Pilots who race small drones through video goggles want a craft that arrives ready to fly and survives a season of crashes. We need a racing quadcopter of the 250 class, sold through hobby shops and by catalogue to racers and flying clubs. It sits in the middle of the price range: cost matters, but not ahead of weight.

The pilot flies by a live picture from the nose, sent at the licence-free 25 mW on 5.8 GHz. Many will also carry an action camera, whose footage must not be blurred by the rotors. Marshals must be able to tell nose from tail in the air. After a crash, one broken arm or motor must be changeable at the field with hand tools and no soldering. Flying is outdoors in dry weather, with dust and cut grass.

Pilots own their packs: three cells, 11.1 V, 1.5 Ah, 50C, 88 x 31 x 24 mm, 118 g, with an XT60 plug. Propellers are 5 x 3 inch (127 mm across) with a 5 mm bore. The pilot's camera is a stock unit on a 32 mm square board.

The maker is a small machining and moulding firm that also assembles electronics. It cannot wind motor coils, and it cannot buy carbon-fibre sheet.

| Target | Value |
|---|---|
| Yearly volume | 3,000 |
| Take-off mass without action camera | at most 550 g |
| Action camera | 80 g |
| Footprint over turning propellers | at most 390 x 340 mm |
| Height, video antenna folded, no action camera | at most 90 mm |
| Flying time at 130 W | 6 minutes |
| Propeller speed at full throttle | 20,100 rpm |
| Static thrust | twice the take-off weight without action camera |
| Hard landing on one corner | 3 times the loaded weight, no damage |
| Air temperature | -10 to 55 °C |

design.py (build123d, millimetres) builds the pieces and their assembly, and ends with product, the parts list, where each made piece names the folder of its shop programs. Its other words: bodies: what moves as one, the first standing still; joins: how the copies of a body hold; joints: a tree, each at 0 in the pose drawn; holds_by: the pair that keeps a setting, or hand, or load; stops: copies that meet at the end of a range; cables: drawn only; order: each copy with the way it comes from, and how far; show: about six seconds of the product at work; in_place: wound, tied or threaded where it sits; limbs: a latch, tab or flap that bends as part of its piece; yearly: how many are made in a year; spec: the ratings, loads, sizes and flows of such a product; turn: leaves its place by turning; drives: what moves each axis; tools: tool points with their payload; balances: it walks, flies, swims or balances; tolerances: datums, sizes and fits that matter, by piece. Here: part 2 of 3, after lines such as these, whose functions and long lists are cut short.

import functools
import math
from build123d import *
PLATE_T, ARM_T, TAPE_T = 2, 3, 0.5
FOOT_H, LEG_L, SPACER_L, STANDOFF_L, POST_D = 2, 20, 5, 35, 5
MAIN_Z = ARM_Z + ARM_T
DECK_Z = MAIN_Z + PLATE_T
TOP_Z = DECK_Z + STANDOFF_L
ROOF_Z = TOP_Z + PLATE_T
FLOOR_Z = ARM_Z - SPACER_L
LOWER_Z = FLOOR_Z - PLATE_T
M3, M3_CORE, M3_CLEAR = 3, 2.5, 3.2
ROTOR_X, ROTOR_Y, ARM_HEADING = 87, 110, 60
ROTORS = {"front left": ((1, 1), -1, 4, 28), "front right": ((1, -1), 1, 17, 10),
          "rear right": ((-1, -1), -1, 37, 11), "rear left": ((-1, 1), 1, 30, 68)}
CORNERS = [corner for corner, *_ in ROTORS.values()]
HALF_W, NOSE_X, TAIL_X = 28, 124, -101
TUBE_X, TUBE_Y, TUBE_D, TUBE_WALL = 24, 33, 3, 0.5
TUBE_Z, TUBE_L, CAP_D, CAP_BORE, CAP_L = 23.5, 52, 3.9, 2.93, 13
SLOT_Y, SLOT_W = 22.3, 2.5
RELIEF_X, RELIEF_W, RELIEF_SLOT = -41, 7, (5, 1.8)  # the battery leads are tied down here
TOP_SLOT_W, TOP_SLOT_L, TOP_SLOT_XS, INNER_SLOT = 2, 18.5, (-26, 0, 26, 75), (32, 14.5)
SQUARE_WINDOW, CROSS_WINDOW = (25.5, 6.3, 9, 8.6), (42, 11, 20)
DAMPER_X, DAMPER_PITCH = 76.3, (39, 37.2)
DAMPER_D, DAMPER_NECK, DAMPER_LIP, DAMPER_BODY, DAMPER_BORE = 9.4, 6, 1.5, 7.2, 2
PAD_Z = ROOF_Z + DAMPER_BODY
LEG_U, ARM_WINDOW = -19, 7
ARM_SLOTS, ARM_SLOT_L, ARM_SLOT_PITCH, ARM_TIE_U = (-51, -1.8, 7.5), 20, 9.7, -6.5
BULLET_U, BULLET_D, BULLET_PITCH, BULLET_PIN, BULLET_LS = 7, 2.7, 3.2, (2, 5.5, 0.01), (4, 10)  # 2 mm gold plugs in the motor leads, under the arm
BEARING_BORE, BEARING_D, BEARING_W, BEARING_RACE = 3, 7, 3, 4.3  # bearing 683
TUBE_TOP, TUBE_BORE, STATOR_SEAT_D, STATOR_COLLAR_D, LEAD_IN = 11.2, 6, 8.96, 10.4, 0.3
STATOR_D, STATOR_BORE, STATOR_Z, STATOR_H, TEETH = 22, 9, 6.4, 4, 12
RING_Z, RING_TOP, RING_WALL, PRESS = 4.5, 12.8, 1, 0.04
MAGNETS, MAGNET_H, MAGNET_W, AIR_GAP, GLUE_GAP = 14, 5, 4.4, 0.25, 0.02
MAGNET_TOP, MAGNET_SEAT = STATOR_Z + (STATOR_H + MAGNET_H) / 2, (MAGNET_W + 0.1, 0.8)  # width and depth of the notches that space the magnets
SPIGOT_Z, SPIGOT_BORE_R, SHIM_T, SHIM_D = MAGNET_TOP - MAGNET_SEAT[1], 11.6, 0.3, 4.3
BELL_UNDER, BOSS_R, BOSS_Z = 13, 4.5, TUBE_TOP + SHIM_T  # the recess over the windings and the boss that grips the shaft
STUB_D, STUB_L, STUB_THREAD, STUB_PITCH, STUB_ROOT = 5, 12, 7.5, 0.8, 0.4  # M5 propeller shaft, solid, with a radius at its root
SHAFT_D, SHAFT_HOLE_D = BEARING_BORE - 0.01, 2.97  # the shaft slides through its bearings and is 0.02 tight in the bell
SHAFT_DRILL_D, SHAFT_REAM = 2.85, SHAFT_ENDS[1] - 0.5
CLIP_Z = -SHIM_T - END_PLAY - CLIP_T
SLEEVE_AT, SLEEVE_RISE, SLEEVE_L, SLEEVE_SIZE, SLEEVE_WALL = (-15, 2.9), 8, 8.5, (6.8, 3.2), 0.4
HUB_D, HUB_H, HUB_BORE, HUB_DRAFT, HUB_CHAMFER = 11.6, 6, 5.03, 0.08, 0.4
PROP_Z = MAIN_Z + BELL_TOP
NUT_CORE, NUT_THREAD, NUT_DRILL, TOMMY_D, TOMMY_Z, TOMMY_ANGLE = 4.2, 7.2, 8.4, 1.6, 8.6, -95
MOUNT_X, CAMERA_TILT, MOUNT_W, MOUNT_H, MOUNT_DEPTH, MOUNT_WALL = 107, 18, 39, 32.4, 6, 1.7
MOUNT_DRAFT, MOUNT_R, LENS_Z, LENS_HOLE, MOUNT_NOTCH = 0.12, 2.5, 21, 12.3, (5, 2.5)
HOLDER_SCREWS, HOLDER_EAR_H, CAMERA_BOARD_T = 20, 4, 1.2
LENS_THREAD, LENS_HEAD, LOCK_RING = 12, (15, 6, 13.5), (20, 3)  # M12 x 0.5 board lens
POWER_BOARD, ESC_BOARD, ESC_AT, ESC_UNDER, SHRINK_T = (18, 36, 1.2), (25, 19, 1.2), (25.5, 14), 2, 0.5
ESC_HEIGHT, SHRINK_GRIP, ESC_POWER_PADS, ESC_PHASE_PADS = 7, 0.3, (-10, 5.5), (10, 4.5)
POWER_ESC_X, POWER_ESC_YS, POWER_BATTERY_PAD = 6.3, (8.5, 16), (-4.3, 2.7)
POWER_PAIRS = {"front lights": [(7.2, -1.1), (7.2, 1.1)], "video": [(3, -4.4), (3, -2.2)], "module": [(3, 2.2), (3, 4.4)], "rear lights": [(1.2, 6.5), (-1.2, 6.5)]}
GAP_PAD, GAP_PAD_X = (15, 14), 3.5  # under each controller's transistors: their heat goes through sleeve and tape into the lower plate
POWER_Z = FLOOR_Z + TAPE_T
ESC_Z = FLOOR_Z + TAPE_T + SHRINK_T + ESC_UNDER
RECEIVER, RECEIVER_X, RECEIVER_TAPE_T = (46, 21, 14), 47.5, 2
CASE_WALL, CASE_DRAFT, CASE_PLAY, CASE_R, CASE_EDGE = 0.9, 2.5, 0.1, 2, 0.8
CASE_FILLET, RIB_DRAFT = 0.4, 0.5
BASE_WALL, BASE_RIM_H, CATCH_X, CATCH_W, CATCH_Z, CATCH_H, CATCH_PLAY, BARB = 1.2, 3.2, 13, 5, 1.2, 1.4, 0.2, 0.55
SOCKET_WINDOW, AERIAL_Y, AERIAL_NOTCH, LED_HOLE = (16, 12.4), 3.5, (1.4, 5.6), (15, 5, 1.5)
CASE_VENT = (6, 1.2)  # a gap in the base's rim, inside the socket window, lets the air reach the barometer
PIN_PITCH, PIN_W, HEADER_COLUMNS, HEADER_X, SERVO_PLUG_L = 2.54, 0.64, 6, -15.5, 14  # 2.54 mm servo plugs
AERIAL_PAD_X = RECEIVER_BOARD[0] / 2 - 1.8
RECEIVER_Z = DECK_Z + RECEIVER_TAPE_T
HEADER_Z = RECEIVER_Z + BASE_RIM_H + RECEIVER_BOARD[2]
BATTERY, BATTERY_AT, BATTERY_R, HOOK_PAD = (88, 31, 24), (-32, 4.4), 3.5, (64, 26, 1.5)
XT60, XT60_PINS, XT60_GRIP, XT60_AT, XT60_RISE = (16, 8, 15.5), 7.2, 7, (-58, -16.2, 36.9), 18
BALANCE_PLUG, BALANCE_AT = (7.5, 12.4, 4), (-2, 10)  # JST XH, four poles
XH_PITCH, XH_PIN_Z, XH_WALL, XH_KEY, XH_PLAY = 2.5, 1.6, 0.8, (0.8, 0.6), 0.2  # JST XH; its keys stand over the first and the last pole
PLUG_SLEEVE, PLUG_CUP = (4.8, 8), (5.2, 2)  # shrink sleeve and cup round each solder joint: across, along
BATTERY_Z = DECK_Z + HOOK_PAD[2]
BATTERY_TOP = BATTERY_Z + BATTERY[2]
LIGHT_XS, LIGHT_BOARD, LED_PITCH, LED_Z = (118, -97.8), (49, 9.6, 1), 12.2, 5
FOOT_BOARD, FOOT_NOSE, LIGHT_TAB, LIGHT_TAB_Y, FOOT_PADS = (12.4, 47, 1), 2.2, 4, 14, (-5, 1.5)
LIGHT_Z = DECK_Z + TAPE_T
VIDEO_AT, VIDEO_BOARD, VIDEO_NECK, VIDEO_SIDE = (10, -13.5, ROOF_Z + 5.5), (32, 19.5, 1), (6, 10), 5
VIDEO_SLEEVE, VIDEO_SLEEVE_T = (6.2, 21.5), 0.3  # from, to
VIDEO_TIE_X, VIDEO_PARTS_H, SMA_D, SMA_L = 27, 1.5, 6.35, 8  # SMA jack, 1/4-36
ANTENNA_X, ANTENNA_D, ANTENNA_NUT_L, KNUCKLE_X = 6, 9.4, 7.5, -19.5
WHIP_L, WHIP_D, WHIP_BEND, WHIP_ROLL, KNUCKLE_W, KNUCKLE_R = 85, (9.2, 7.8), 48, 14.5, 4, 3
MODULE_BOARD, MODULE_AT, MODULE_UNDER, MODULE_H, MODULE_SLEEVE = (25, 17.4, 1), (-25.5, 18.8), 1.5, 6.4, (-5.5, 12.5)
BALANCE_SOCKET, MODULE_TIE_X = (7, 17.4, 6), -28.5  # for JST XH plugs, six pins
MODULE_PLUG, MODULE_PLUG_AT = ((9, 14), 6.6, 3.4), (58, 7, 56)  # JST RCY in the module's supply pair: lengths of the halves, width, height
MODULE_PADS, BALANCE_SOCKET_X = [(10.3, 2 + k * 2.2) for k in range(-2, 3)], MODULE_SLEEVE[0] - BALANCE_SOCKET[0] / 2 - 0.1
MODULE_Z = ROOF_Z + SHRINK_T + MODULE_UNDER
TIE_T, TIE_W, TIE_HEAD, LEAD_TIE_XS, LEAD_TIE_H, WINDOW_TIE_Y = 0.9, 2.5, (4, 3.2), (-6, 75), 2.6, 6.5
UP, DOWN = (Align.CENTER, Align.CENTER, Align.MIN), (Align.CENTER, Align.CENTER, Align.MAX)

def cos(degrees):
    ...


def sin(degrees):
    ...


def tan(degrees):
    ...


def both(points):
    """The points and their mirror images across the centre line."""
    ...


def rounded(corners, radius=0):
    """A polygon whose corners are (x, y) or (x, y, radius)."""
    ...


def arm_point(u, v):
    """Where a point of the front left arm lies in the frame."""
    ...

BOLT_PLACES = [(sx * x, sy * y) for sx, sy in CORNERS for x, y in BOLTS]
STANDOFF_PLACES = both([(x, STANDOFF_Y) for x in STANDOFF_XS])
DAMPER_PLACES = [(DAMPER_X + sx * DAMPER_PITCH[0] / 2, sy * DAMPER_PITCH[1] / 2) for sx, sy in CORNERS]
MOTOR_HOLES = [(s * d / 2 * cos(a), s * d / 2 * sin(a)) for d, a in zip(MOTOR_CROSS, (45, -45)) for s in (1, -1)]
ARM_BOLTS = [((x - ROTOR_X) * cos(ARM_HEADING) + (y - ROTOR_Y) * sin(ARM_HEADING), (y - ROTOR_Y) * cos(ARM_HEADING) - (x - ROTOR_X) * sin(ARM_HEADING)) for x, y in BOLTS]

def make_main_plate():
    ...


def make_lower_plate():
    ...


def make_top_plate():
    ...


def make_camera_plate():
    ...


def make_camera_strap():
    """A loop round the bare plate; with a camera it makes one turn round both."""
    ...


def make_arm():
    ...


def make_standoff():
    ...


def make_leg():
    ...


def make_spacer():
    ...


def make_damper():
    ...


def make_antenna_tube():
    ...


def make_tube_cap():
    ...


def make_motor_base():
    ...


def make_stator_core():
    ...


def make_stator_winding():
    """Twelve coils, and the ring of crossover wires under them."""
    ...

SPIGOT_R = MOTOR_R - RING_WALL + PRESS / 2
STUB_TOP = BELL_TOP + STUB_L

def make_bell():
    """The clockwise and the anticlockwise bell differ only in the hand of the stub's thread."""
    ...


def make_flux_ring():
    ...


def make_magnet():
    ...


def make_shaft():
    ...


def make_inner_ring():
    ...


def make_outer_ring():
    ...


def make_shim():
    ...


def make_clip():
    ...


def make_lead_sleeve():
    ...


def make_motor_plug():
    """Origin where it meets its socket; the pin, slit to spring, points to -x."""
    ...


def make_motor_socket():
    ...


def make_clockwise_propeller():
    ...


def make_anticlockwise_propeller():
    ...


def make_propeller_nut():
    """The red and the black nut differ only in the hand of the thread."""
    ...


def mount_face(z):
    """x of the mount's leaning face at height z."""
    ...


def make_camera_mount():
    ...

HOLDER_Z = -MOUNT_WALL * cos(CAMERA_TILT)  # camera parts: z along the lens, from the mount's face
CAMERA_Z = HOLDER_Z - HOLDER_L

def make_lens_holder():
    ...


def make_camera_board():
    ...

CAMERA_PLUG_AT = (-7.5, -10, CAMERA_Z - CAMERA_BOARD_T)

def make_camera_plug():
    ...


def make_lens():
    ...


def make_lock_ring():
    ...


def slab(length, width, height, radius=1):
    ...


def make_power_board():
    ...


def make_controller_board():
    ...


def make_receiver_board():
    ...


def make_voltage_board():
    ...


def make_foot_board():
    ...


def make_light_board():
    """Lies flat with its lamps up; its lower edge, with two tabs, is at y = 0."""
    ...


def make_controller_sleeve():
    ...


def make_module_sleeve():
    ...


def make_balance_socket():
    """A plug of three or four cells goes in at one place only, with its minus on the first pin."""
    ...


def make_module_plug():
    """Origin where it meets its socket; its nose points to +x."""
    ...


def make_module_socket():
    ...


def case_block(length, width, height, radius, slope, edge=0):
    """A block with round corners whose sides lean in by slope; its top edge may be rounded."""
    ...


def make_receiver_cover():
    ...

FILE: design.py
def make_receiver_base():
    length, width = (size - 2 * (CASE_WALL + CASE_PLAY) for size in RECEIVER[:2])
    with BuildPart() as base:
        add(case_block(length, width, BASE_RIM_H, CASE_R - CASE_WALL, CASE_DRAFT))
        with Locations(Pos(0, 0, BASE_RIM_H) * Rot(180, 0, 0)):
            add(case_block(length - 2 * BASE_WALL, width - 2 * BASE_WALL, BASE_RIM_H - BASE_WALL, 0.6, 1, CASE_FILLET), mode=Mode.SUBTRACT)
        with Locations((-length / 2, 0, BASE_RIM_H)):
            Box(3 * BASE_WALL, *CASE_VENT, align=DOWN, mode=Mode.SUBTRACT)
        for x, side in both([(CATCH_X, 1), (-CATCH_X, 1)]):
            with BuildSketch(Plane.YZ.offset(x)):
                y, z = width / 2, CATCH_Z + CATCH_PLAY
                Polygon(*[(side * a, b) for a, b in ((y - 0.2, z), (y + BARB, z), (y + BARB, z + 0.3), (y - 0.2, z + CATCH_H))][::side], align=None)
            extrude(amount=CATCH_W / 2, both=True)
    return base.part


def make_servo_header():
    """Three rows of angled pins; origin on the board, at the face that the plugs stop on."""
    with BuildPart() as header:
        Box(PIN_PITCH, HEADER_COLUMNS * PIN_PITCH, 3 * PIN_PITCH, align=(Align.MIN, Align.CENTER, Align.MIN))
        for row in range(3):
            z, back = (row + 0.5) * PIN_PITCH, (row + 1.5) * PIN_PITCH
            with BuildSketch(Plane.XZ) as pin:
                h = PIN_W / 2
                Polygon((-6, z - h), (back - h, z - h), (back - h, 0), (back + h, 0), (back + h, z + h), (-6, z + h), align=None)
            with GridLocations(1, PIN_PITCH, 1, HEADER_COLUMNS):
                add(extrude(amount=h, both=True, mode=Mode.PRIVATE))
    return header.part


def make_servo_plug():
    with BuildPart() as plug:
        Box(SERVO_PLUG_L, PIN_PITCH - 0.1, 3 * PIN_PITCH, align=(Align.MAX, Align.CENTER, Align.MIN))
        chamfer(plug.edges().filter_by(Axis.X).group_by(Axis.Y)[0], 0.5)
        with Locations(*[(0, 0, (row + 0.5) * PIN_PITCH) for row in range(3)]):
            Box(13, PIN_W - PRESS, PIN_W, mode=Mode.SUBTRACT)
    return plug.part


def make_battery():
    with BuildPart() as pack:
        Box(*BATTERY, align=UP)
        fillet(pack.edges(), BATTERY_R)
    return pack.part


def xt60_outline(inset=0):
    _, width, height = XT60
    y, z, c = width / 2 - inset, height / 2 - inset, 2.5 - inset / 2
    return Plane.YZ * rounded([(-y, -z), (y, -z), (y, z - c), (y - c, z), (c - y, z), (-y, z - c)], 0.4)


XT60_PLACES = [(0, 0, side * XT60_PINS / 2) for side in (1, -1)]


def make_frame_plug():
    """XT60, the half with the pins; origin at its lead end."""
    length, width, _ = XT60
    with BuildPart() as plug:
        extrude(xt60_outline(), length)
        extrude(Pos(length / 2, 0, 0) * xt60_outline(0.8), length, mode=Mode.SUBTRACT)
        with Locations((0, width / 2, -1), (0, -width / 2, -1)):
            Box(length - 1, 1, 9.5, mode=Mode.SUBTRACT)
        with Locations(*XT60_PLACES):
            Cylinder(PLUG_CUP[0] / 2, 2 * PLUG_CUP[1], rotation=(0, 90, 0), mode=Mode.SUBTRACT)
            with Locations((length * 0.7, 0, 0)):
                Cylinder(1.75, length / 2, rotation=(0, 90, 0))
    return plug.part


def make_battery_plug():
    """XT60, the half with the sockets; origin as for its mate."""
    length = XT60[0]
    with BuildPart() as plug:
        extrude(Pos(length, 0, 0) * xt60_outline(), XT60_GRIP)
        extrude(Pos(length / 2, 0, 0) * xt60_outline(0.8), length / 2)
        with Locations(*XT60_PLACES):
            with Locations((length * 0.7, 0, 0)):
                Cylinder(1.75, length * 0.6, rotation=(0, 90, 0), mode=Mode.SUBTRACT)
            with Locations((length + XT60_GRIP, 0, 0)):
                Cylinder(PLUG_CUP[0] / 2, 2 * PLUG_CUP[1], rotation=(0, 90, 0), mode=Mode.SUBTRACT)
    return plug.part


def make_balance_plug():
    length, width, height = BALANCE_PLUG
    with BuildPart() as plug:
        Box(length, width - 2 * XH_WALL, height, align=UP)
        with Locations((0.5 - length / 2, 0, 0)):
            Box(1, width, height + XH_KEY[1], align=UP)
        with GridLocations(1, 3 * XH_PITCH, 1, 2):
            Box(length, XH_KEY[0], height + XH_KEY[1], align=UP)
        with Locations((1, 0, XH_PIN_Z)), GridLocations(1, XH_PITCH, 1, 4):
            Box(length, PIN_W, PIN_W, mode=Mode.SUBTRACT)
    return plug.part


# ---------------------------------------------------------------- video transmitter and antenna
def make_transmitter_board():
    (length, width, t), (neck_l, neck_w) = VIDEO_BOARD, VIDEO_NECK
    right, neck = VIDEO_SIDE - width, VIDEO_SIDE - neck_w
    with BuildPart() as board:
        extrude(rounded([(0, neck), (neck_l, neck), (neck_l, right), (length, right), (length, VIDEO_SIDE), (0, VIDEO_SIDE)], 0.5), t / 2, both=True)
        for x, y, size in ((17, 1, (5, 5)), (17, -10, (4, 6)), (10, -9, (3, 6)), (11, 1.5, (2, 3)), (11.5, -3, (3, 1.6)), (22, -10, (2, 5))):
            with Locations((x, y, t / 2)):
                Box(*size, VIDEO_PARTS_H, align=UP)
    return board.part


def make_transmitter_shield():
    (length, width, t), neck_l = VIDEO_BOARD, VIDEO_NECK[0]
    with BuildPart() as shield:
        with BuildSketch(Plane.XY.offset(-t / 2)), Locations(((length + neck_l) / 2 - 2.3, VIDEO_SIDE - width / 2)):
            RectangleRounded(length - neck_l - 5.4, width - 0.6, 0.8)
        extrude(amount=ROOF_Z + VIDEO_SLEEVE_T - VIDEO_AT[2] + t / 2)
    return shield.part


def make_transmitter_sleeve():
    (start, end), (_, width, t), wall = VIDEO_SLEEVE, VIDEO_BOARD, VIDEO_SLEEVE_T
    low, high = ROOF_Z + wall - VIDEO_AT[2], t / 2 + VIDEO_PARTS_H
    with BuildPart() as sleeve:
        with BuildSketch(Plane.YZ.offset(start)), Locations((VIDEO_SIDE - width / 2, (low + high) / 2)):
            RectangleRounded(width + 2 * wall, high - low + 2 * wall, 2 * wall)
            RectangleRounded(width - SHRINK_GRIP, high - low, wall, mode=Mode.SUBTRACT)
        extrude(amount=end - start)
    return sleeve.part


def make_channel_switch():
    with BuildPart() as switch:
        with Locations((25.5, VIDEO_SIDE - 5.3, VIDEO_BOARD[2] / 2)):
            Box(7.5, 10, 2.6, align=UP)
            with Locations((0, 0, 2)), GridLocations(1, 1.5, 1, 6):
                Box(3.6, 0.8, 1, align=UP, mode=Mode.SUBTRACT)
    return switch.part


VIDEO_PLUG_AT = (VIDEO_BOARD[0], VIDEO_SIDE - VIDEO_BOARD[1] + 4.5, VIDEO_BOARD[2] / 2)


def make_video_plug():
    with BuildPart() as plug:
        with Locations(VIDEO_PLUG_AT):
            Box(6, 8.6, 3.8, align=(Align.MAX, Align.CENTER, Align.MIN))
            with Locations((0, 0, 0.6)):
                Box(3, 7.4, 2.8, align=(Align.MIN, Align.CENTER, Align.MIN))
    return plug.part


def make_antenna_jack():
    t = VIDEO_BOARD[2]
    with BuildPart() as jack:
        Box(1.5, 8, 8, align=(Align.MAX, Align.CENTER, Align.CENTER))
        with Locations(*[(1.5, y, z) for y in (3, -3) for z in (t, -t)]):
            Box(3, 1, t)
        with BuildSketch(Plane.YZ):
            Circle(SMA_D / 2)
        extrude(amount=-SMA_L)
    return jack.part


ANTENNA_L = ANTENNA_X - KNUCKLE_X


def make_antenna_base():
    """Along z from its nut to the knuckle, whose pin lies along y."""
    r = ANTENNA_D / 2
    with BuildPart() as base:
        with BuildSketch():
            Circle(r + 0.1)
            with PolarLocations(r + 0.15, 20):
                Circle(0.4, mode=Mode.SUBTRACT)
        extrude(amount=ANTENNA_NUT_L - 0.5)
        Cylinder(r - 0.6, ANTENNA_NUT_L, align=UP)
        with Locations((0, 0, ANTENNA_NUT_L)):
            Cylinder(r, ANTENNA_L - ANTENNA_NUT_L - r - 1.5, align=UP)
        with BuildSketch(Plane.XZ), Locations((0, ANTENNA_L - r)):
            SlotCenterToCenter(2 * r, 2 * KNUCKLE_R, rotation=90)
        extrude(amount=KNUCKLE_W / 2, both=True)
        with Locations((0, 0, ANTENNA_L)):
            Cylinder(1, ANTENNA_D - 1, rotation=(90, 0, 0))
        Cylinder(SMA_D / 2, 5, align=UP, mode=Mode.SUBTRACT)
    return base.part


def make_antenna_whip():
    """Along z from the knuckle's pin."""
    low, high = WHIP_D[0] / 2, WHIP_D[1] / 2
    with BuildPart() as whip:
        with BuildSketch(Plane.XZ):
            add(rounded([(0, -3.6, 0), (low, -3.6, 2.5), (low, 14), (low - 0.2, 14), (low - 0.2, 14.4), (low - 0.05, 14.4), (high, WHIP_L - 10.4), (high - 0.15, WHIP_L - 10.4),
                         (high - 0.15, WHIP_L - 10), (high, WHIP_L - 10), (high, WHIP_L, high - 0.4), (0, WHIP_L, 0)]))
        revolve(axis=Axis.Z)
        with Locations((-KNUCKLE_R - 0.02, 0, KNUCKLE_R + 0.02)):  # the slot's back stops it straight, its roof square
            Box(ANTENNA_D, KNUCKLE_W, 8, align=(Align.MIN, Align.CENTER, Align.MAX), mode=Mode.SUBTRACT)
        Cylinder(1, ANTENNA_D + 1, rotation=(90, 0, 0), mode=Mode.SUBTRACT)
    return whip.part


# ---------------------------------------------------------------- fasteners
def cable_tie(width, height, band=TIE_W):
    """Pulled tight round width (y) by height (down from z = 0); the head is underneath."""
    with BuildPart() as tie:
        with BuildSketch(Plane.YZ), Locations((0, -height / 2)):
            RectangleRounded(width + 2 * TIE_T, height + 2 * TIE_T, TIE_T)
            Rectangle(width, height, mode=Mode.SUBTRACT)
        extrude(amount=band / 2, both=True)
        with Locations((0, TIE_HEAD[0] / 2 - width / 2, -height - 0.2)):
            Box(band + 1.4, *TIE_HEAD, align=DOWN)
    return tie.part


def button_screw(length):
    """ISO 7380 M3."""
    with BuildPart() as screw:
        with BuildSketch(Plane.XZ):
            with BuildLine():
                Polyline((1.2, 1.65), (0, 1.65), (0, -length), (1.15, -length), (M3 / 2, 0.36 - length), (M3 / 2, 0), (2.85, 0), (2.85, 0.25))
                RadiusArc((2.85, 0.25), (1.2, 1.65), -3.2)
            make_face()
        revolve(axis=Axis.Z)
        with BuildSketch(Plane.XY.offset(1.65)):
            RegularPolygon(1, 6, major_radius=False)
        extrude(amount=-1.05, mode=Mode.SUBTRACT)
    return screw.part


def make_holder_screw():
    """ISO 7045 M2 x 5."""
    with BuildPart() as screw:
        Cylinder(2, 1.6, align=UP)
        fillet(screw.edges().sort_by(Axis.Z)[-1], 0.85)
        Cylinder(1, 5, align=DOWN)
        with Locations((0, 0, 1.6)), PolarLocations(0, 2, angular_range=180):
            Box(2, 0.45, 1.8, mode=Mode.SUBTRACT)
    return screw.part


def make_foot():
    """Nylon cheese-head screw M3 x 6, head down."""
    with BuildPart() as foot:
        Cylinder(2.75, FOOT_H, align=DOWN)
        fillet(foot.edges().sort_by(Axis.Z)[0], 0.6)
        Cylinder(M3 / 2, 6, align=UP)
        with Locations((0, 0, -FOOT_H)):
            Box(6, 0.8, 1.6, mode=Mode.SUBTRACT)
    return foot.part


def make_lock_nut():
    """ISO 10511 M3."""
    with BuildPart() as nut:
        with BuildSketch():
            RegularPolygon(2.75, 6, major_radius=False)
        extrude(amount=2.4)
        Cylinder(2.6, 4, align=UP)
        chamfer(nut.edges().sort_by(Axis.Z)[-1], 0.4)
        Hole(M3 / 2)
    return nut.part


# ---------------------------------------------------------------- places
OVER = Rot(180, 0, 0)
MOTORS = [Pos(sx * ROTOR_X, sy * ROTOR_Y, MAIN_Z) * Rot(0, 0, math.degrees(math.atan2(sy * sin(ARM_HEADING), sx * cos(ARM_HEADING)))) for sx, sy in CORNERS]
BELLS = [Pos(sx * ROTOR_X, sy * ROTOR_Y, MAIN_Z) * Rot(0, 0, bell) for (sx, sy), _, _, bell in ROTORS.values()]
PROPS = [Pos(sx * ROTOR_X, sy * ROTOR_Y, PROP_Z) * Rot(0, 0, blade) for (sx, sy), _, blade, _ in ROTORS.values()]
NUTS = [Pos(sx * ROTOR_X, sy * ROTOR_Y, PROP_Z + HUB_H) * Rot(0, 0, TOMMY_ANGLE + 90 * (k != 2)) for k, (sx, sy) in enumerate(CORNERS)]
ARM_MIDDLES = [motor * Pos(ARM_SLOTS[0], sx * sy * ARM_SLOTS[1]) * Rot(0, 0, sx * sy * ARM_SLOTS[2]) for motor, (sx, sy) in zip(MOTORS, CORNERS)]
BULLET_Z = -ARM_T - BULLET_D / 2
BULLETS = [middle * Pos(BULLET_U, k * BULLET_PITCH, BULLET_Z) for middle in ARM_MIDDLES for k in (1, 0, -1)]
CONTROLLERS = [Pos(sx * ESC_AT[0], sy * ESC_AT[1]) * Rot(0, 0, 90 - 90 * sx) for sx, sy in CORNERS]
LIGHTS = [Pos(x, 0, LIGHT_Z) * Rot(0, 0, 0 if x > 0 else 180) for x in LIGHT_XS]
UPRIGHT = Plane((-LIGHT_BOARD[2] / 2, 0, FOOT_BOARD[2]), x_dir=(0, 1, 0), z_dir=(1, 0, 0)).location
CAMERA = Pos(MOUNT_X + mount_face(LENS_Z), 0, DECK_Z + LENS_Z) * Rot(0, 90 - CAMERA_TILT, 0)
PLUG = Pos(*XT60_AT) * Rot(0, -XT60_RISE, 0)
VIDEO = Pos(*VIDEO_AT)
ANTENNA = Pos(ANTENNA_X, *VIDEO_AT[1:]) * Rot(-WHIP_ROLL, 0, 0) * Rot(0, -90, 0)
KNUCKLE = ANTENNA * Pos(0, 0, ANTENNA_L)
SERVO_YS = [(column - (HEADER_COLUMNS - 1) / 2) * PIN_PITCH for column in range(HEADER_COLUMNS)]
LEAD_TIE_W = HALF_W - SLOT_Y - TOP_SLOT_W / 2
WINDOW_WEB = (SQUARE_WINDOW[0] + SQUARE_WINDOW[2] / 2, CROSS_WINDOW[0] - CROSS_WINDOW[1] / 2)
VIDEO_TOP = VIDEO_AT[2] + VIDEO_BOARD[2] / 2 + VIDEO_PARTS_H + VIDEO_SLEEVE_T
PHASE_D = 1.6

# ---------------------------------------------------------------- cables
RED, BLACK, YELLOW, WHITE, ORANGE, BROWN, BLUE, TEAL = (f"#{c} plastic" for c in ("e0301e", "18181a", "f0c020", "f0f0f0", "f07020", "70301c", "1c4fb0", "0aa0b0"))
THIN_D, POWER_D, MAIN_D = 1.1, 1.8, 3.4


def cable(d, finish, *corners):
    """A wire along straight runs between the corners, each of them rounded as widely as its runs allow."""
    points = [Vector(p) for p in corners]
    ways = [(b - a).normalized() for a, b in zip(points, points[1:])]
    runs = [(b - a).length for a, b in zip(points, points[1:])]
    bends = [0, *[tan(a.get_angle(b) / 2) for a, b in zip(ways, ways[1:])], 0]
    through = [(points[0], ways[0])]
    for k in range(1, len(ways)):
        if bends[k] > 0.01:
            radius = min(runs[k - 1] / (bends[k - 1] + bends[k]), runs[k] / (bends[k] + bends[k + 1]), 12 * d)
            through += [(points[k] - ways[k - 1] * radius * bends[k], ways[k - 1]), (points[k] + ways[k] * radius * bends[k], ways[k])]
    through.append((points[-1], ways[-1]))
    through = [t for k, t in enumerate(through) if k == len(through) - 1 or (t[0] - through[k + 1][0]).length > 0.3]
    return {"d": d, "finish": finish, "through": [["frame", [round(v, 2) for v in p], [round(v, 3) for v in way]] for p, way in through]}


def point(place, *xyz):
    return tuple((place * Pos(*xyz)).position)


def shifted(points, by, times):
    return [tuple(Vector(p) + Vector(by) * times) for p in points]


ESC_TOP, POWER_TOP = ESC_Z + ESC_BOARD[2], POWER_Z + POWER_BOARD[2]
PLUG_BACK, PLUG_Z = RECEIVER_X + HEADER_X - SERVO_PLUG_L, HEADER_Z + 1.5 * PIN_PITCH
LEAD_PITCH = PHASE_D + 0.15


def phase_leads(sx, sy):
    """From the winding over the leg screw and down through the arm to the plugs; from their sockets through the tie and between the spacers to the controller."""
    gap, (plug_l, socket_l), snug = [sum(c) / 2 for c in zip(*ARM_BOLTS)], BULLET_LS, -ARM_T - PHASE_D / 2 - 0.05
    along, tied_pitch = [(-8.6, 0, 4), (-11.4, 0, 2.4), (-26.4, 0, 4.5), (-31.4, -0.2, -4.9)], (ARM_SLOT_PITCH - SLOT_W - PHASE_D) / 2
    for k in (1, 0, -1):
        pad_y, under = ESC_AT[1] + k * ESC_PHASE_PADS[1], lambda u, z, pitch=BULLET_PITCH: point(ARM_MIDDLES[0], u, k * pitch, z)
        motor = [(*arm_point(u, v + k * LEAD_PITCH), MAIN_Z + z) for u, v, z in along] + [under(BULLET_U + plug_l - 0.5, BULLET_Z)]
        controller = [under(BULLET_U - socket_l + 0.5, BULLET_Z), under(ARM_TIE_U + 1, snug, tied_pitch), under(ARM_TIE_U - 6, snug, tied_pitch), (*arm_point(gap[0], gap[1] + k * LEAD_PITCH), MAIN_Z - 5.4),
                      (ESC_AT[0] + 17.8, pad_y, ESC_TOP + PHASE_D / 2), (ESC_AT[0] + ESC_PHASE_PADS[0], pad_y, ESC_TOP + PHASE_D / 2)]
        for points in (motor, controller):
            yield cable(PHASE_D, BLACK, *[(sx * x, sy * y, z) for x, y, z in points])


def controller_pads(sx, sy):
    """For plus and for minus: the pad on the power board and the pad on that corner's controller."""
    for side in (1, -1):
        y = sy * ESC_AT[1] + sx * side * ESC_POWER_PADS[1]
        yield (sx * POWER_ESC_X, sy * POWER_ESC_YS[abs(y) > ESC_AT[1]]), (sx * (ESC_AT[0] + ESC_POWER_PADS[0]), y)


def controller_leads(sx, sy, plug_y):
    low, high = POWER_TOP + POWER_D / 2, ESC_TOP + POWER_D / 2
    for colour, ((x0, y0), (x1, y1)) in zip((RED, BLACK), controller_pads(sx, sy)):
        yield cable(POWER_D, colour, (x0 - sx, y0, low), (x0 + sx * 1.5, y0, low), (x1 - sx * 3.2, y1, high), (x1, y1, high))
    x, y, z = sx * (ESC_AT[0] + ESC_POWER_PADS[0]), sy * ESC_AT[1], ESC_TOP + 0.6
    turn = [(5.5, plug_y, 23.4), (5.5, y, 22.6)] if sx > 0 else [(-5.5, plug_y, 24.2), (-5.5, y, 22.6)]
    yield cable(1.2, ORANGE, (PLUG_BACK + 0.5, plug_y, PLUG_Z), (PLUG_BACK - 4, plug_y, PLUG_Z), (PLUG_BACK - 4.6, plug_y, 23.6), *turn, (x - sx * 4, y, z), (x, y, z))


def battery_leads():
    z, (pad_x, pad_y), end, y = POWER_TOP + MAIN_D / 2, POWER_BATTERY_PAD, XT60[0] + XT60_GRIP, MAIN_D / 2 + 0.1
    (_, _, high), (_, _, low), floor = *XT60_PLACES, FLOOR_Z + MAIN_D / 2
    yield cable(MAIN_D, RED, (pad_x, -pad_y, z), (-12, -y, z), (-22, -y, z), (-34, -y, floor), (-69, -y, floor), (-89, -1.5, 33.5), (-82, -17.5, 29), point(PLUG, -14, 0, low), point(PLUG, PLUG_CUP[1], 0, low))
    yield cable(MAIN_D, BLACK, (pad_x, pad_y, z), (-12, y, z), (-22, y, z), (-34, y, floor), (-70.5, 2.2, floor), (-85, 2.6, 37), (-78, -16.2, 34), point(PLUG, PLUG_CUP[1], 0, high))
    for colour, pin in ((RED, low), (BLACK, high)):  # shrink sleeves
        yield cable(PLUG_SLEEVE[0], colour, point(PLUG, -PLUG_SLEEVE[1], 0, pin), point(PLUG, PLUG_CUP[1], 0, pin))
    top, tail = BATTERY_TOP + MAIN_D / 2 + 0.3, BATTERY_AT[0] - BATTERY[0] / 2 + 0.5
    yield cable(MAIN_D, RED, point(PLUG, end - PLUG_CUP[1], 0, low), point(PLUG, end + 14, 0, low), (-14, -11, top + 3), (-10, 4, top + 3.8), (-24, 18, top + 3.8), (-46, 17.5, top + 3), (-66, 19.5, top + 6), (-87, 19, top), (-87, 16, 35), (tail, 15, 35))
    yield cable(MAIN_D, BLACK, point(PLUG, end - PLUG_CUP[1], 0, high), point(PLUG, end + 9, 0, high), (-21, -10, top + 3), (-24, 4, top + 1), (-45, 6, top + 0.5), (-66, 7, top + 3), (-87, 8, top + 1), (-87, 8, 35), (tail, 8, 35))
    loop = [(tail, 13, 42.5), (-84.5, 13, 42.5), (-84, 13.2, 54), (-64, 13.5, 61), (-44, 12.2, 58.5), (-26, 11, 54), (BALANCE_AT[0] - BALANCE_PLUG[0] / 2 + 0.5, BALANCE_AT[1], BATTERY_TOP + 1.6)]
    for k, colour in enumerate((BLACK, BLUE, TEAL, RED)):
        yield cable(1.6, colour, *shifted(loop, (0, 1.65, 0), k - 1.5))


def light_leads():
    z, foot = POWER_TOP + THIN_D / 2, LIGHT_Z + FOOT_BOARD[2] + THIN_D / 2
    for side, colour, (x, y), (rear_x, rear_y) in zip((-1, 1), (RED, BLACK), POWER_PAIRS["front lights"], POWER_PAIRS["rear lights"]):
        k = side * 0.6
        yield cable(THIN_D, colour, (x, y, z), (14, k, 18.4), (66, k, 18.4), (76, k, 27.9), (103, k, 27.9), (108, k, foot + 0.1), (LIGHT_XS[0] + FOOT_PADS[0], side * FOOT_PADS[1], foot))
        yield cable(THIN_D, colour, (rear_x, rear_y, z), (rear_x, 3.5, 22.8), (rear_x - 3, k, 22.8), (-45, k, 22.8), (-60, 8 - k, 19), (-71 + 2 * k, SLOT_Y, 19), (-76 + 2 * k, SLOT_Y, 31.5),
                    (-86 + k, 5 - 2 * k, 31.5), (LIGHT_XS[1] - FOOT_PADS[0], -side * FOOT_PADS[1], foot))


def video_leads():
    z, (plug_x, plug_y, plug_z) = POWER_TOP + THIN_D / 2, point(VIDEO, *VIDEO_PLUG_AT)
    def out_of_plug(k):
        y = plug_y + (2 - k) * 1.25
        return [(plug_x + 2.5, y, plug_z + 2), (48.6 + k * 0.5, y, plug_z + 2), (50.5 + k * 0.4, -7 + k * 1.2, 74.5), (43.5, -7.5 + k * 1.3, 68)]
    for k, (colour, (x, y)) in enumerate(zip((RED, BLACK), POWER_PAIRS["video"])):
        side = -3 + k * 1.2
        yield cable(THIN_D, colour, *out_of_plug(4 - k), (43, -2.3 - k * 1.3, 48 + k * 1.2), (75, side, 46 + k * 1.2), (75, side, 20), (14, side, 20), (9, side, 21.4), (x, y, z))
    for k, colour in enumerate((WHITE, BLACK, YELLOW)):
        y, pin = -HALF_W + 1 + k * 1.3, CAMERA_PLUG_AT[0] + (1 - k) * 1.3
        yield cable(THIN_D, colour, *out_of_plug(k), (43, -8 + k * 1.3, 53 - k), (58, y, 55.5), (68, y, TOP_Z - 1.3), (85, y, TOP_Z - 1.3),
                    point(CAMERA, pin, y, CAMERA_PLUG_AT[2] - 2.5), point(CAMERA, pin, CAMERA_PLUG_AT[1] - 1, CAMERA_PLUG_AT[2]))


def module_leads():
    """Supply pair and three-core telemetry lead, along the top plate and down its window."""
    z, tie_y = MODULE_Z + MODULE_BOARD[2] + THIN_D / 2, HALF_W - LEAD_TIE_W / 2
    def along_roof(pad, across, layer):
        h = ROOF_Z + 0.7 + 1.2 * layer
        return [(MODULE_AT[0] + pad[0], MODULE_AT[1] + pad[1], z), (-11.5, (MODULE_AT[1] + pad[1] + 2 * (tie_y + across)) / 3, z), (-7, tie_y + across, h), (1, tie_y + across, h), (29 + across, 15 + across, h), (33.3 + across, 2, h),
                (39 + across, -0.5 - across, h + 1.5), (41.5 + across, 3 - 2 * across + 2 * layer, h)]
    for k, (colour, (x, y)) in enumerate(zip((RED, BLACK), POWER_PAIRS["module"])):
        (plug_l, socket_l), (at_x, at_y, at_z), side = MODULE_PLUG[0], MODULE_PLUG_AT, 1.8 + k * 1.2
        pin_y = at_y + (k - 0.5) * PIN_PITCH
        yield cable(THIN_D, colour, *along_roof(MODULE_PADS[k], k * 1.2 - 0.6, 0), (41.5, pin_y, at_z), (at_x - plug_l + 0.5, pin_y, at_z))
        yield cable(THIN_D, colour, (at_x + socket_l - 0.5, pin_y, at_z), (78, pin_y, at_z), (75, side, 37), (75, side, 20), (14, side, 20), (9, side, 21.4), (x, y, POWER_TOP + THIN_D / 2))
    for k, colour in enumerate((BROWN, RED, ORANGE)):
        plug_z = PLUG_Z + (k - 1) * 1.2
        yield cable(THIN_D, colour, *along_roof(MODULE_PADS[k + 2], k * 1.2 - 1.2, 1), (42 - k * 1.2, 8 - k, 50 + k * 1.2), (12.6 + k * 1.1, SERVO_YS[-1], 49.5 - k * 1.2), (12.6 + k * 1.1, SERVO_YS[-1], plug_z), (PLUG_BACK + 0.5, SERVO_YS[-1], plug_z))


def aerial(side):
    z = HEADER_Z + THIN_D / 2
    points = [(RECEIVER_X + AERIAL_PAD_X, AERIAL_Y, z), (72, AERIAL_Y, z), (77, 5, z), (84, 2.8, z), (81, 3, 18), (66, 17, 17.8), (52, 19.5, 17.8), (41, 25.9, 17.8), (32, 28, 17.8), (TUBE_X, TUBE_Y, 17.8), (TUBE_X, TUBE_Y, TUBE_Z + TUBE_L - 2)]
    return cable(THIN_D, BLACK, *[(x, side * y, h) for x, y, h in points])


if __name__ == "__main__":
    arm, base, bell, nut, foot_board = make_arm(), make_motor_base(), make_bell(), make_propeller_nut(), make_foot_board()
    core, winding, flux_ring, magnet, shaft = make_stator_core(), make_stator_winding(), make_flux_ring(), make_magnet(), make_shaft()
    inner_ring, outer_ring, shim, clip, lead_sleeve = make_inner_ring(), make_outer_ring(), make_shim(), make_clip(), make_lead_sleeve()
    standoff, leg, spacer, damper, foot, lock_nut = make_standoff(), make_leg(), make_spacer(), make_damper(), make_foot(), make_lock_nut()
    screw, leg_screw, bolt, tube, cap = button_screw(6), button_screw(8), button_screw(16), make_antenna_tube(), make_tube_cap()
    controller, controller_sleeve, light_board, servo_plug = make_controller_board(), make_controller_sleeve(), make_light_board(), make_servo_plug()
    controller_tape, light_tape = slab(ESC_BOARD[0] - 3, ESC_BOARD[1] - 4, TAPE_T), slab(FOOT_BOARD[0] - 1, FOOT_BOARD[1] - 1, TAPE_T)
    arm_tie, lead_tie = cable_tie(ARM_SLOT_PITCH - SLOT_W, ARM_T + PHASE_D + 0.1), cable_tie(LEAD_TIE_W, PLATE_T + LEAD_TIE_H)
    motor_plug, motor_socket, gap_pad = make_motor_plug(), make_motor_socket(), slab(*GAP_PAD, ESC_UNDER)
    bearing_zs, shim_zs = (0, TUBE_TOP - BEARING_W), (-SHIM_T, TUBE_TOP)
    assembly = Compound(children=[
        Pos(0, 0, MAIN_Z) * make_main_plate(),  # Main plate-1
        Pos(0, 0, LOWER_Z) * make_lower_plate(),  # Lower plate-1
        Pos(0, 0, TOP_Z) * make_top_plate(),  # Top plate-1
        Pos(DAMPER_X, 0, PAD_Z) * make_camera_plate(),  # Action camera plate-1
        Pos(DAMPER_X, 0, PAD_Z + PLATE_T / 2) * make_camera_strap(),  # Action camera strap-1
        *[motor * (Pos(0, 0, -ARM_T) if sx == sy else OVER) * arm for motor, (sx, sy) in zip(MOTORS, CORNERS)],  # Arm
        *[Pos(x, y, DECK_Z) * standoff for x, y in STANDOFF_PLACES],  # Standoff
        *[Pos(x, y, MAIN_Z) * OVER * screw for x, y in STANDOFF_PLACES],  # Standoff screw
        *[Pos(x, y, ROOF_Z) * screw for x, y in STANDOFF_PLACES],  # Standoff screw
        *[Pos(x, y, FLOOR_Z) * spacer for x, y in BOLT_PLACES],  # Spacer
        *[Pos(x, y, DECK_Z) * bolt for x, y in BOLT_PLACES],  # Arm bolt
        *[Pos(x, y, LOWER_Z) * OVER * lock_nut for x, y in BOLT_PLACES],  # Lock nut
        *[motor * Pos(LEG_U, 0, -ARM_T - LEG_L) * leg for motor in MOTORS],  # Leg
        *[motor * Pos(LEG_U, 0) * leg_screw for motor in MOTORS],  # Leg screw
        *[motor * Pos(LEG_U, 0, -ARM_T - LEG_L) * foot for motor in MOTORS],  # Foot
        *[Pos(x, y, TOP_Z - DAMPER_LIP) * damper for x, y in DAMPER_PLACES],  # Damper
        *[motor * base for motor in MOTORS],  # Motor base

        *[motor * Pos(x, y, -ARM_T) * OVER * screw for motor in MOTORS for x, y in MOTOR_HOLES],  # Motor screw with thread lock
        *[motor * Pos(0, 0, STATOR_Z) * core for motor in MOTORS],  # Motor stator
        *[motor * Pos(0, 0, STATOR_Z) * winding for motor in MOTORS],  # Stator winding
        *[motor * Pos(0, 0, z) * outer_ring for motor in MOTORS for z in bearing_zs],  # Bearing outer ring
        *[motor * Pos(0, 0, z) * inner_ring for motor in MOTORS for z in bearing_zs],  # Bearing inner ring
        *[motor * Pos(0, 0, z) * shim for motor in MOTORS for z in shim_zs],  # Shim
        *[motor * Pos(0, 0, CLIP_Z) * clip for motor in MOTORS],  # E-clip
        *[motor * shaft for motor in MOTORS],  # Motor shaft
        *[place * bell for place in BELLS[0::2]],  # Clockwise bell
        *[place * bell for place in BELLS[1::2]],  # Anticlockwise bell
        *[place * Pos(0, 0, RING_Z) * flux_ring for place in BELLS],  # Rotor ring
        *[place * Rot(0, 0, k * 360 / MAGNETS) * Pos(0, 0, MAGNET_TOP - MAGNET_H) * magnet for place in BELLS for k in range(MAGNETS)],  # Magnet
        *[motor * Pos(SLEEVE_AT[0], 0, SLEEVE_AT[1]) * Rot(0, SLEEVE_RISE, 0) * lead_sleeve for motor in MOTORS],  # Lead sleeve
        PROPS[0] * make_clockwise_propeller(),  # Front left propeller-1
        PROPS[1] * make_anticlockwise_propeller(),  # Front right propeller-1
        PROPS[2] * make_clockwise_propeller(),  # Rear right propeller-1
        PROPS[3] * make_anticlockwise_propeller(),  # Rear left propeller-1
        *[place * nut for place in NUTS[0::2]],  # Left-hand nut
        *[place * nut for place in NUTS[1::2]],  # Right-hand nut
        *[place * Pos(ARM_TIE_U, 0) * arm_tie for place in ARM_MIDDLES],  # Arm tie
        *[place * motor_plug for place in BULLETS],  # Motor plug
        *[place * motor_socket for place in BULLETS],  # Motor socket
        Pos(0, 0, FLOOR_Z) * slab(*POWER_BOARD[:2], TAPE_T),  # Power board tape-1
        Pos(0, 0, POWER_Z) * make_power_board(),  # Power board-1
        Pos(RELIEF_X, 0, FLOOR_Z + MAIN_D) * cable_tie(RELIEF_W, MAIN_D + PLATE_T),  # Relief tie-1
        *[place * Pos(0, 0, FLOOR_Z) * controller_tape for place in CONTROLLERS],  # Controller tape
        *[place * Pos(0, 0, FLOOR_Z + TAPE_T) * controller_sleeve for place in CONTROLLERS],  # Controller sleeve
        *[place * Pos(GAP_PAD_X, 0, ESC_Z - ESC_UNDER) * gap_pad for place in CONTROLLERS],  # Thermal pad
        *[place * Pos(0, 0, ESC_Z) * controller for place in CONTROLLERS],  # Speed controller board
        Pos(RECEIVER_X, 0, DECK_Z) * slab(RECEIVER[0] - 2.4, RECEIVER[1] - 0.4, RECEIVER_TAPE_T),  # Receiver tape-1
        Pos(RECEIVER_X, 0, RECEIVER_Z) * make_receiver_base(),  # Receiver base-1
        Pos(RECEIVER_X, 0, RECEIVER_Z) * make_receiver_cover(),  # Receiver cover-1
        Pos(RECEIVER_X, 0, RECEIVER_Z + BASE_RIM_H) * make_receiver_board(),  # Receiver board-1
        Pos(RECEIVER_X + HEADER_X, 0, HEADER_Z) * make_servo_header(),  # Servo header-1
        *[Pos(RECEIVER_X + HEADER_X, y, HEADER_Z) * servo_plug for y in SERVO_YS[1:]],  # Servo plug
        *[Pos(x, y, TUBE_Z) * tube for x, y in both([(TUBE_X, TUBE_Y)])],  # Antenna tube
        *[Pos(x, y, TUBE_Z + TUBE_L) * cap for x, y in both([(TUBE_X, TUBE_Y)])],  # Tube cap
        *[place * Pos(FOOT_NOSE - FOOT_BOARD[0] / 2, 0, -TAPE_T) * light_tape for place in LIGHTS],  # Light tape
        *[place * foot_board for place in LIGHTS],  # Light foot board
        LIGHTS[0] * UPRIGHT * light_board,  # Front light board-1
        LIGHTS[1] * UPRIGHT * light_board,  # Rear light board-1
        Pos(MOUNT_X, 0, DECK_Z) * make_camera_mount(),  # Camera mount-1
        CAMERA * make_camera_board(),  # Camera board-1
        CAMERA * make_lens_holder(),  # Lens holder-1
        *[CAMERA * Pos(0, side * HOLDER_SCREWS / 2, CAMERA_Z - CAMERA_BOARD_T) * OVER * make_holder_screw() for side in (1, -1)],  # Holder screw
        CAMERA * make_camera_plug(),  # Camera plug-1
        CAMERA * make_lens(),  # Camera lens-1
        CAMERA * make_lock_ring(),  # Lens lock ring-1
        Pos(*BATTERY_AT, DECK_Z) * slab(*HOOK_PAD, 3),  # Hook-and-loop tape-1
        Pos(*BATTERY_AT, BATTERY_Z) * make_battery(),  # Battery-1
        PLUG * make_frame_plug(),  # Frame plug-1
        PLUG * make_battery_plug(),  # Battery plug-1
        Pos(*BALANCE_AT, BATTERY_TOP) * make_balance_plug(),  # Balance plug-1
        VIDEO * make_transmitter_board(),  # Video transmitter-1
        VIDEO * make_transmitter_shield(),  # Transmitter shield-1
        VIDEO * make_transmitter_sleeve(),  # Transmitter sleeve-1
        VIDEO * make_channel_switch(),  # Channel switch-1
        VIDEO * make_video_plug(),  # Video plug-1
        VIDEO * make_antenna_jack(),  # Antenna jack-1
        ANTENNA * make_antenna_base(),  # Antenna base-1
        KNUCKLE * Rot(0, WHIP_BEND, 0) * make_antenna_whip(),  # Antenna whip-1
        Pos(VIDEO_TIE_X, VIDEO_BOARD[1] / 2 - HALF_W, VIDEO_TOP) * cable_tie(VIDEO_BOARD[1] + 2 * VIDEO_SLEEVE_T, VIDEO_TOP - TOP_Z, 3.4),  # Transmitter tie-1
        Pos(*MODULE_AT, MODULE_Z) * make_voltage_board(),  # Voltage board-1
        Pos(*MODULE_AT, ROOF_Z) * make_module_sleeve(),  # Module sleeve-1
        Pos(MODULE_AT[0] + BALANCE_SOCKET_X, MODULE_AT[1], MODULE_Z + MODULE_BOARD[2]) * make_balance_socket(),  # Balance socket-1
        Pos(MODULE_AT[0] + BALANCE_SOCKET_X, MODULE_AT[1], ROOF_Z) * slab(BALANCE_SOCKET[0] - 0.2, BALANCE_SOCKET[1], MODULE_Z - ROOF_Z),  # Module pad-1
        Pos(*MODULE_PLUG_AT) * make_module_plug(),  # Module plug-1
        Pos(*MODULE_PLUG_AT) * make_module_socket(),  # Module socket-1
        Pos(MODULE_TIE_X, MODULE_AT[1], ROOF_Z + MODULE_H) * cable_tie(MODULE_BOARD[1] + 2 * SHRINK_T, MODULE_H + PLATE_T),  # Module tie-1
        Pos(LEAD_TIE_XS[0], HALF_W - LEAD_TIE_W / 2, ROOF_Z + LEAD_TIE_H) * lead_tie,  # Lead tie-1
        Pos(LEAD_TIE_XS[1], LEAD_TIE_W / 2 - HALF_W, ROOF_Z) * lead_tie,  # Lead tie-2
        Pos(sum(WINDOW_WEB) / 2, WINDOW_TIE_Y, ROOF_Z + LEAD_TIE_H) * Rot(0, 0, 90) * cable_tie(WINDOW_WEB[1] - WINDOW_WEB[0], PLATE_T + LEAD_TIE_H),  # Window tie-1
    ])


def copies(name, first, last=None):
    return [f"{name}-{n}" for n in range(first, (last or first) + 1)]


def rotor_parts(k):
    """Bell, propeller and nut of the k-th rotor."""
    name, clockwise = list(ROTORS)[k], k % 2 == 0
    return (f"{'Clockwise' if clockwise else 'Anticlockwise'} bell-{k // 2 + 1}", f"{name.capitalize()} propeller-1", f"{'Left' if clockwise else 'Right'}-hand nut-{k // 2 + 1}")


def put(names, way=None, travel=30):
    return {"put": [names] if isinstance(names, str) else names, **({"from": list(way), "travel": travel} if way else {})}


def tied(name):
    return {"put": [name], "in_place": "tied"}


ABOVE, BELOW = (0, 0, 1), (0, 0, -1)


def direction(place, *way):
    return [round(v, 4) for v in Vector(point(place, *way)) - place.position]


def arm_steps(k):
    """One arm with its leg and motor, and its controller, which gets its leads before its sleeve."""
    n, low, high, bell = k + 1, 2 * k + 1, 2 * k + 2, rotor_parts(k)[0]
    return [
        # Once its glue has cured, each rotor is spun and trimmed to G6.3 with putty under the magnets; the putty is left out
        {"group": f"rotor {n}", "steps": [put(bell), put(f"Motor shaft-{n}", BELOW), put(f"Rotor ring-{n}", BELOW), put(copies("Magnet", MAGNETS * k + 1, MAGNETS * n), BELOW), put(f"Shim-{high}", BELOW)]},
        {"group": f"motor {n}", "steps": [
            put(f"Motor base-{n}"), put([f"Bearing outer ring-{low}", f"Bearing inner ring-{low}"], BELOW), put([f"Bearing outer ring-{high}", f"Bearing inner ring-{high}"], ABOVE),
            put([f"Motor stator-{n}", f"Stator winding-{n}"], ABOVE), put(f"@rotor {n}", ABOVE), put(f"Shim-{low}", BELOW), put(f"E-clip-{n}", direction(MOTORS[k], -1, 0, 0), 20)]},
        {"group": f"arm {n}", "steps": [
            put(f"Arm-{n}"), put(f"Leg-{n}", BELOW), put(f"Leg screw-{n}", ABOVE), put(f"Foot-{n}", BELOW), put(f"@motor {n}", ABOVE),
            put(copies("Motor screw with thread lock", 4 * k + 1, 4 * n), BELOW), put(f"Lead sleeve-{n}", ABOVE), put(copies("Motor plug", 3 * k + 1, 3 * n), BELOW)]},
        {"group": f"controller {n}", "steps": [put(f"Speed controller board-{n}"), put(f"Thermal pad-{n}", BELOW), put(f"Controller sleeve-{n}", (1, 0, 0))]}]


def rotor_joins(k):
    n, bell = k + 1, rotor_parts(k)[0]
    return [[f"Motor stator-{n}", f"Motor base-{n}", "glue"], [f"Motor shaft-{n}", bell, "press"], [f"Rotor ring-{n}", bell, "press"], [f"Arm tie-{n}", f"Arm-{n}", "tie"],
            *[[magnet, f"Rotor ring-{n}", "glue"] for magnet in copies("Magnet", MAGNETS * k + 1, MAGNETS * n)],
            *[[outer, f"Motor base-{n}", "press"] for outer in copies("Bearing outer ring", 2 * k + 1, 2 * n)],
            # A sliding fit of 0.01, so that the bell can be pulled; the balls hold the inner rings in place
            *[[inner, f"Motor shaft-{n}", "press"] for inner in copies("Bearing inner ring", 2 * k + 1, 2 * n)],
            *[[f"Motor plug-{m}", f"Motor socket-{m}", "press"] for m in range(3 * k + 1, 3 * n + 1)],  # sprung contacts, parted by hand
            [f"Thermal pad-{n}", f"Speed controller board-{n}", "glue"],  # self-adhesive
            [f"Controller tape-{n}", "Lower plate-1", "glue"], [f"Controller sleeve-{n}", f"Controller tape-{n}", "glue"],
            [f"Speed controller board-{n}", f"Controller sleeve-{n}", "clamp"]]  # shrunk on


def thread(male, d, pitch, start, end):
    return {"male": male, "d": d, "pitch": pitch, "from": list(start), "to": list(end)}


def made(folder, material, finish, **more):
    return {"folder": folder, "material": material, "finish": finish, **more}


def bought(name, material, finish, grams, **more):
    return {"bought": name, "material": material, "finish": finish, "grams": grams, **more}


LAMINATE, CARBON, ALLOY = "phenolic laminate", "#2a2b2d plastic", "aluminium 6061-T6"
RED_ANODISED, BLACK_ANODISED, NYLON = "#c8141e anodised aluminium", "#232426 anodised aluminium", "PA6-GF30"
STATOR = "wound stator 2204 for a sensorless brushless motor, 12 teeth, 2300 rpm/V, 11.1 V 12 A"
CAMERA_UNIT, VIDEO_UNIT = "board camera 32 x 32, 1/3 inch CCD, 600 lines, 5 V 0.5 W", "video transmitter 5.8 GHz 25 mW, 7 to 17 V 1.5 W"
ANTENNA_UNIT, TAPE = "dipole antenna 5.8 GHz with SMA nut and friction hinge", "double-sided foam tape"
STUB = [thread(True, STUB_D, STUB_PITCH, (0, 0, STUB_TOP), (0, 0, STUB_TOP - STUB_THREAD))]
NUT = [thread(False, STUB_D, STUB_PITCH, (0, 0, 0), (0, 0, NUT_THREAD))]
SHAFT_FIT_Z, RING_FIT_Z = (BOSS_Z + SHAFT_REAM) / 2, (MAGNET_TOP + RING_TOP) / 2
BELL_FITS = {"features": [{"at": [0, 0, SHAFT_FIT_Z], "d": SHAFT_HOLE_D, "size": "H6"}, {"at": [SPIGOT_R, 0, RING_FIT_Z], "size": "js7"}]}
BATTERY_TILT = 6  # the pack goes in nose down, over the rear light bar
LENS_WAY = direction(CAMERA, 0, 0, 1)

product = {
    "name": "Racing quadcopter, 250 class, laminate frame",
    "yearly": 3000,
    "balances": True,  # it flies
    "pieces": {
        "Main plate": made("main_plate", LAMINATE, CARBON),
        "Lower plate": made("lower_plate", LAMINATE, CARBON),
        "Top plate": made("top_plate", LAMINATE, CARBON),
        "Action camera plate": made("camera_plate", LAMINATE, CARBON),
        "Arm": made("arm", LAMINATE, CARBON),
        "Standoff": made("standoff", ALLOY, RED_ANODISED),
        "Leg": made("leg", ALLOY, RED_ANODISED),
        "Spacer": made("spacer", ALLOY, RED_ANODISED),
        "Damper": made("damper", "silicone", "#2b8fd8 plastic"),
        "Antenna tube": made("antenna_tube", "PVC", BLACK),
        "Camera mount": made("camera_mount", "ABS", BLACK),
        "Motor base": made("motor_base", ALLOY, BLACK_ANODISED),
        "Clockwise bell": made("clockwise_bell", "aluminium 7075-T6", BLACK_ANODISED, threads=STUB),
        "Anticlockwise bell": made("anticlockwise_bell", "aluminium 7075-T6", BLACK_ANODISED, threads=STUB),
        "Rotor ring": made("rotor_ring", "mild steel S235", "#232426 paint"),
        "Motor shaft": made("motor_shaft", "stainless steel 420", "stainless steel"),
        "Left-hand nut": made("left_hand_nut", ALLOY, RED_ANODISED, threads=NUT),
        "Right-hand nut": made("right_hand_nut", ALLOY, BLACK_ANODISED, threads=NUT),
        "Front left propeller": made("clockwise_propeller", NYLON, "#eceef0 plastic"),
        "Rear right propeller": made("clockwise_propeller", NYLON, "#ee2a24 plastic"),
        "Front right propeller": made("anticlockwise_propeller", NYLON, "#eceef0 plastic"),
        "Rear left propeller": made("anticlockwise_propeller", NYLON, "#ee2a24 plastic"),
        "Receiver base": made("receiver_base", "ABS", BLACK),
        "Receiver cover": made("receiver_cover", "ABS", BLACK),
        "Receiver board": made("receiver_board", "FR4", "green"),
        "Speed controller board": made("controller_board", "FR4", "green"),
        "Power board": made("power_board", "FR4", BLACK),
        "Voltage board": made("voltage_board", "FR4", BLACK),
        "Light foot board": made("foot_board", "FR4", BLACK),
        "Front light board": made("front_light_board", "FR4", BLACK),
        "Rear light board": made("rear_light_board", "FR4", BLACK),
        # Standoff, motor and leg screws go in with medium thread lock; the arm bolts have lock nuts.
        "Standoff screw": {"bought": "ISO7380 M3x6", "finish": "blackened steel"},
        "Motor screw with thread lock": {"bought": "ISO7380 M3x6", "finish": "blackened steel"},
        "Leg screw": {"bought": "ISO7380 M3x8", "finish": "blackened steel"},
        "Arm bolt": {"bought": "ISO7380 M3x16", "finish": "blackened steel"},
        "Holder screw": {"bought": "ISO7045 M2x5"},
        "Lock nut": {"bought": "ISO10511 M3"},
        "Foot": bought("nylon cheese-head screw M3x6", "PA6", WHITE, 0.1, threads=[thread(True, M3, 0.5, (0, 0, 0), (0, 0, 6))]),
        "Bearing outer ring": {"bought": "BEARING 683"},
        "Bearing inner ring": {"bought": "BEARING 683"},
        "E-clip": {"bought": "DIN6799 2.3"},
        "Shim": bought("brass shim washer 3.1 x 4.3 x 0.3", "brass C260", "brass", 0.02),
        "Motor stator": bought(STATOR, "electrical steel M270-35A", "steel", 4.6),
        "Stator winding": bought(STATOR, "copper", "copper", 4.8),
        "Magnet": bought("neodymium arc magnet N48SH 4.4 x 5 x 1.7", "steel", "nickel", 0.28),
        "Lead sleeve": bought("heat-shrink sleeve 6 mm", "PVC", BLACK, 0.1),
        "Controller sleeve": bought("heat-shrink sleeve 18 mm", "PVC", BLACK, 0.7, flexible=True),
        "Module sleeve": bought("clear heat-shrink sleeve 18 mm", "PVC", "clear", 0.5, flexible=True),
        "Transmitter sleeve": bought("clear heat-shrink sleeve 18 mm, thin wall", "PVC", "clear", 0.3, flexible=True),
        "Tube cap": bought("vinyl end cap 3 x 13", "PVC", BLACK, 0.1),
        "Arm tie": bought("cable tie 2.5 x 100", "PA6", BLACK, 0.15),
        "Lead tie": bought("cable tie 2.5 x 100, trimmed short", "PA6", BLACK, 0.1),
        "Window tie": bought("cable tie 2.5 x 100, trimmed", "PA6", BLACK, 0.15),
        "Relief tie": bought("cable tie 2.5 x 100, trimmed to the battery leads", "PA6", BLACK, 0.1),
        "Module tie": bought("cable tie 2.5 x 140", "PA6", BLACK, 0.2),
        "Transmitter tie": bought("cable tie 3.4 x 140", "PA6", BLACK, 0.3),
        "Power board tape": bought(f"{TAPE} 18 x 36", "foam", WHITE, 0.1),
        "Controller tape": bought("double-sided heat-conducting tape 22 x 15, 1 W/mK", "foam", WHITE, 0.25),
        "Thermal pad": bought("soft self-adhesive thermal gap pad 15 x 14 x 2, 3 W/mK", "silicone", "#9aa4b0 plastic", 1),
        "Module pad": bought("self-adhesive rubber pad 7 x 17 x 2", "rubber EPDM", BLACK, 0.3),
        "Receiver tape": bought(f"{TAPE} 44 x 21 x 2", "foam", WHITE, 0.4),
        "Light tape": bought(f"{TAPE} 11 x 46", "foam", WHITE, 0.1),
        "Hook-and-loop tape": bought("self-adhesive hook-and-loop pair 64 x 26", "fabric", BLACK, 1.5),
        "Action camera strap": bought("back-to-back hook-and-loop strap 20 x 250", "fabric", BLACK, 3, flexible=True),
        "Servo header": bought("angled pin header 3 x 6, 2.54 mm", "PBT-GF30", BLACK, 1.5),
        "Servo plug": bought("servo plug, 3 poles, 2.54 mm, 3 A", "PA6", BLACK, 0.4),
        "Motor plug": bought("gold plug 2 mm, 20 A, in shrink sleeve", "brass C360", BLACK, 0.25),
        "Motor socket": bought("gold socket 2 mm, 20 A, in shrink sleeve", "brass C360", BLACK, 0.25),
        "Module plug": bought("JST RCY plug, 2 poles, 3 A", "PA6", RED, 0.3),
        "Module socket": bought("JST RCY socket, 2 poles, 3 A", "PA6", RED, 0.3),
        "Balance socket": bought("keyed balance socket for JST XH plugs of 2 to 4 cells, 6 pins, angled", "PA6", WHITE, 0.7),
        "Balance plug": bought("JST XH plug, 4 poles", "PA6", WHITE, 0.4),
        "Battery": bought("lithium polymer battery 3S 11.1 V 1.5 Ah 50C with balance lead", "PVC", "#1d1f21 plastic", 118),  # three pouch cells in a PVC wrap
        "Frame plug": bought("XT60 male plug 60 A", "PA6", "#f2b02e plastic", 3.5),
        "Battery plug": bought("XT60 female plug 60 A", "PA6", "#f2b02e plastic", 3.2),
        "Camera board": bought(CAMERA_UNIT, "FR4", "#1f5a38 plastic", 5.5),
        "Camera plug": bought(CAMERA_UNIT, "PA6", "#e6dcc4 plastic", 0.3),
        "Lens holder": bought(CAMERA_UNIT, "ABS", BLACK, 1.2, threads=[thread(False, LENS_THREAD, 0.5, (0, 0, HOLDER_Z), (0, 0, CAMERA_Z)),
                              *[thread(False, 2, 0.4, (0, y, CAMERA_Z), (0, y, CAMERA_Z + HOLDER_EAR_H)) for y in (HOLDER_SCREWS / 2, -HOLDER_SCREWS / 2)]]),
        "Camera lens": bought("board lens 2.8 mm, M12 x 0.5", "glass", BLACK, 5, threads=[thread(True, LENS_THREAD, 0.5, (0, 0, LENS_HEAD[1]), (0, 0, CAMERA_Z + 2.5))]),
        "Lens lock ring": bought("lens lock ring M12 x 0.5", "ABS", BLACK, 0.6, threads=[thread(False, LENS_THREAD, 0.5, (0, 0, 0), (0, 0, LOCK_RING[1]))]),
        "Video transmitter": bought(VIDEO_UNIT, "FR4", "#2a6cb4 plastic", 2.5),
        "Transmitter shield": bought(VIDEO_UNIT, "nickel silver", "nickel", 3),
        "Channel switch": bought(VIDEO_UNIT, "PBT-GF30", BLACK, 0.3),
        "Video plug": bought(VIDEO_UNIT, "PA6", "#f4f0e0 plastic", 0.3),
        "Antenna jack": bought(VIDEO_UNIT, "brass C360", "gold", 1.8, threads=[thread(True, SMA_D, 0.706, (-2, 0, 0), (-SMA_L, 0, 0))]),
        "Antenna base": bought(ANTENNA_UNIT, "ABS", "#2b2d30 plastic", 4, threads=[thread(False, SMA_D, 0.706, (0, 0, 0), (0, 0, 5))]),
        "Antenna whip": bought(ANTENNA_UNIT, "ABS", "#2b2d30 plastic", 5),
    },
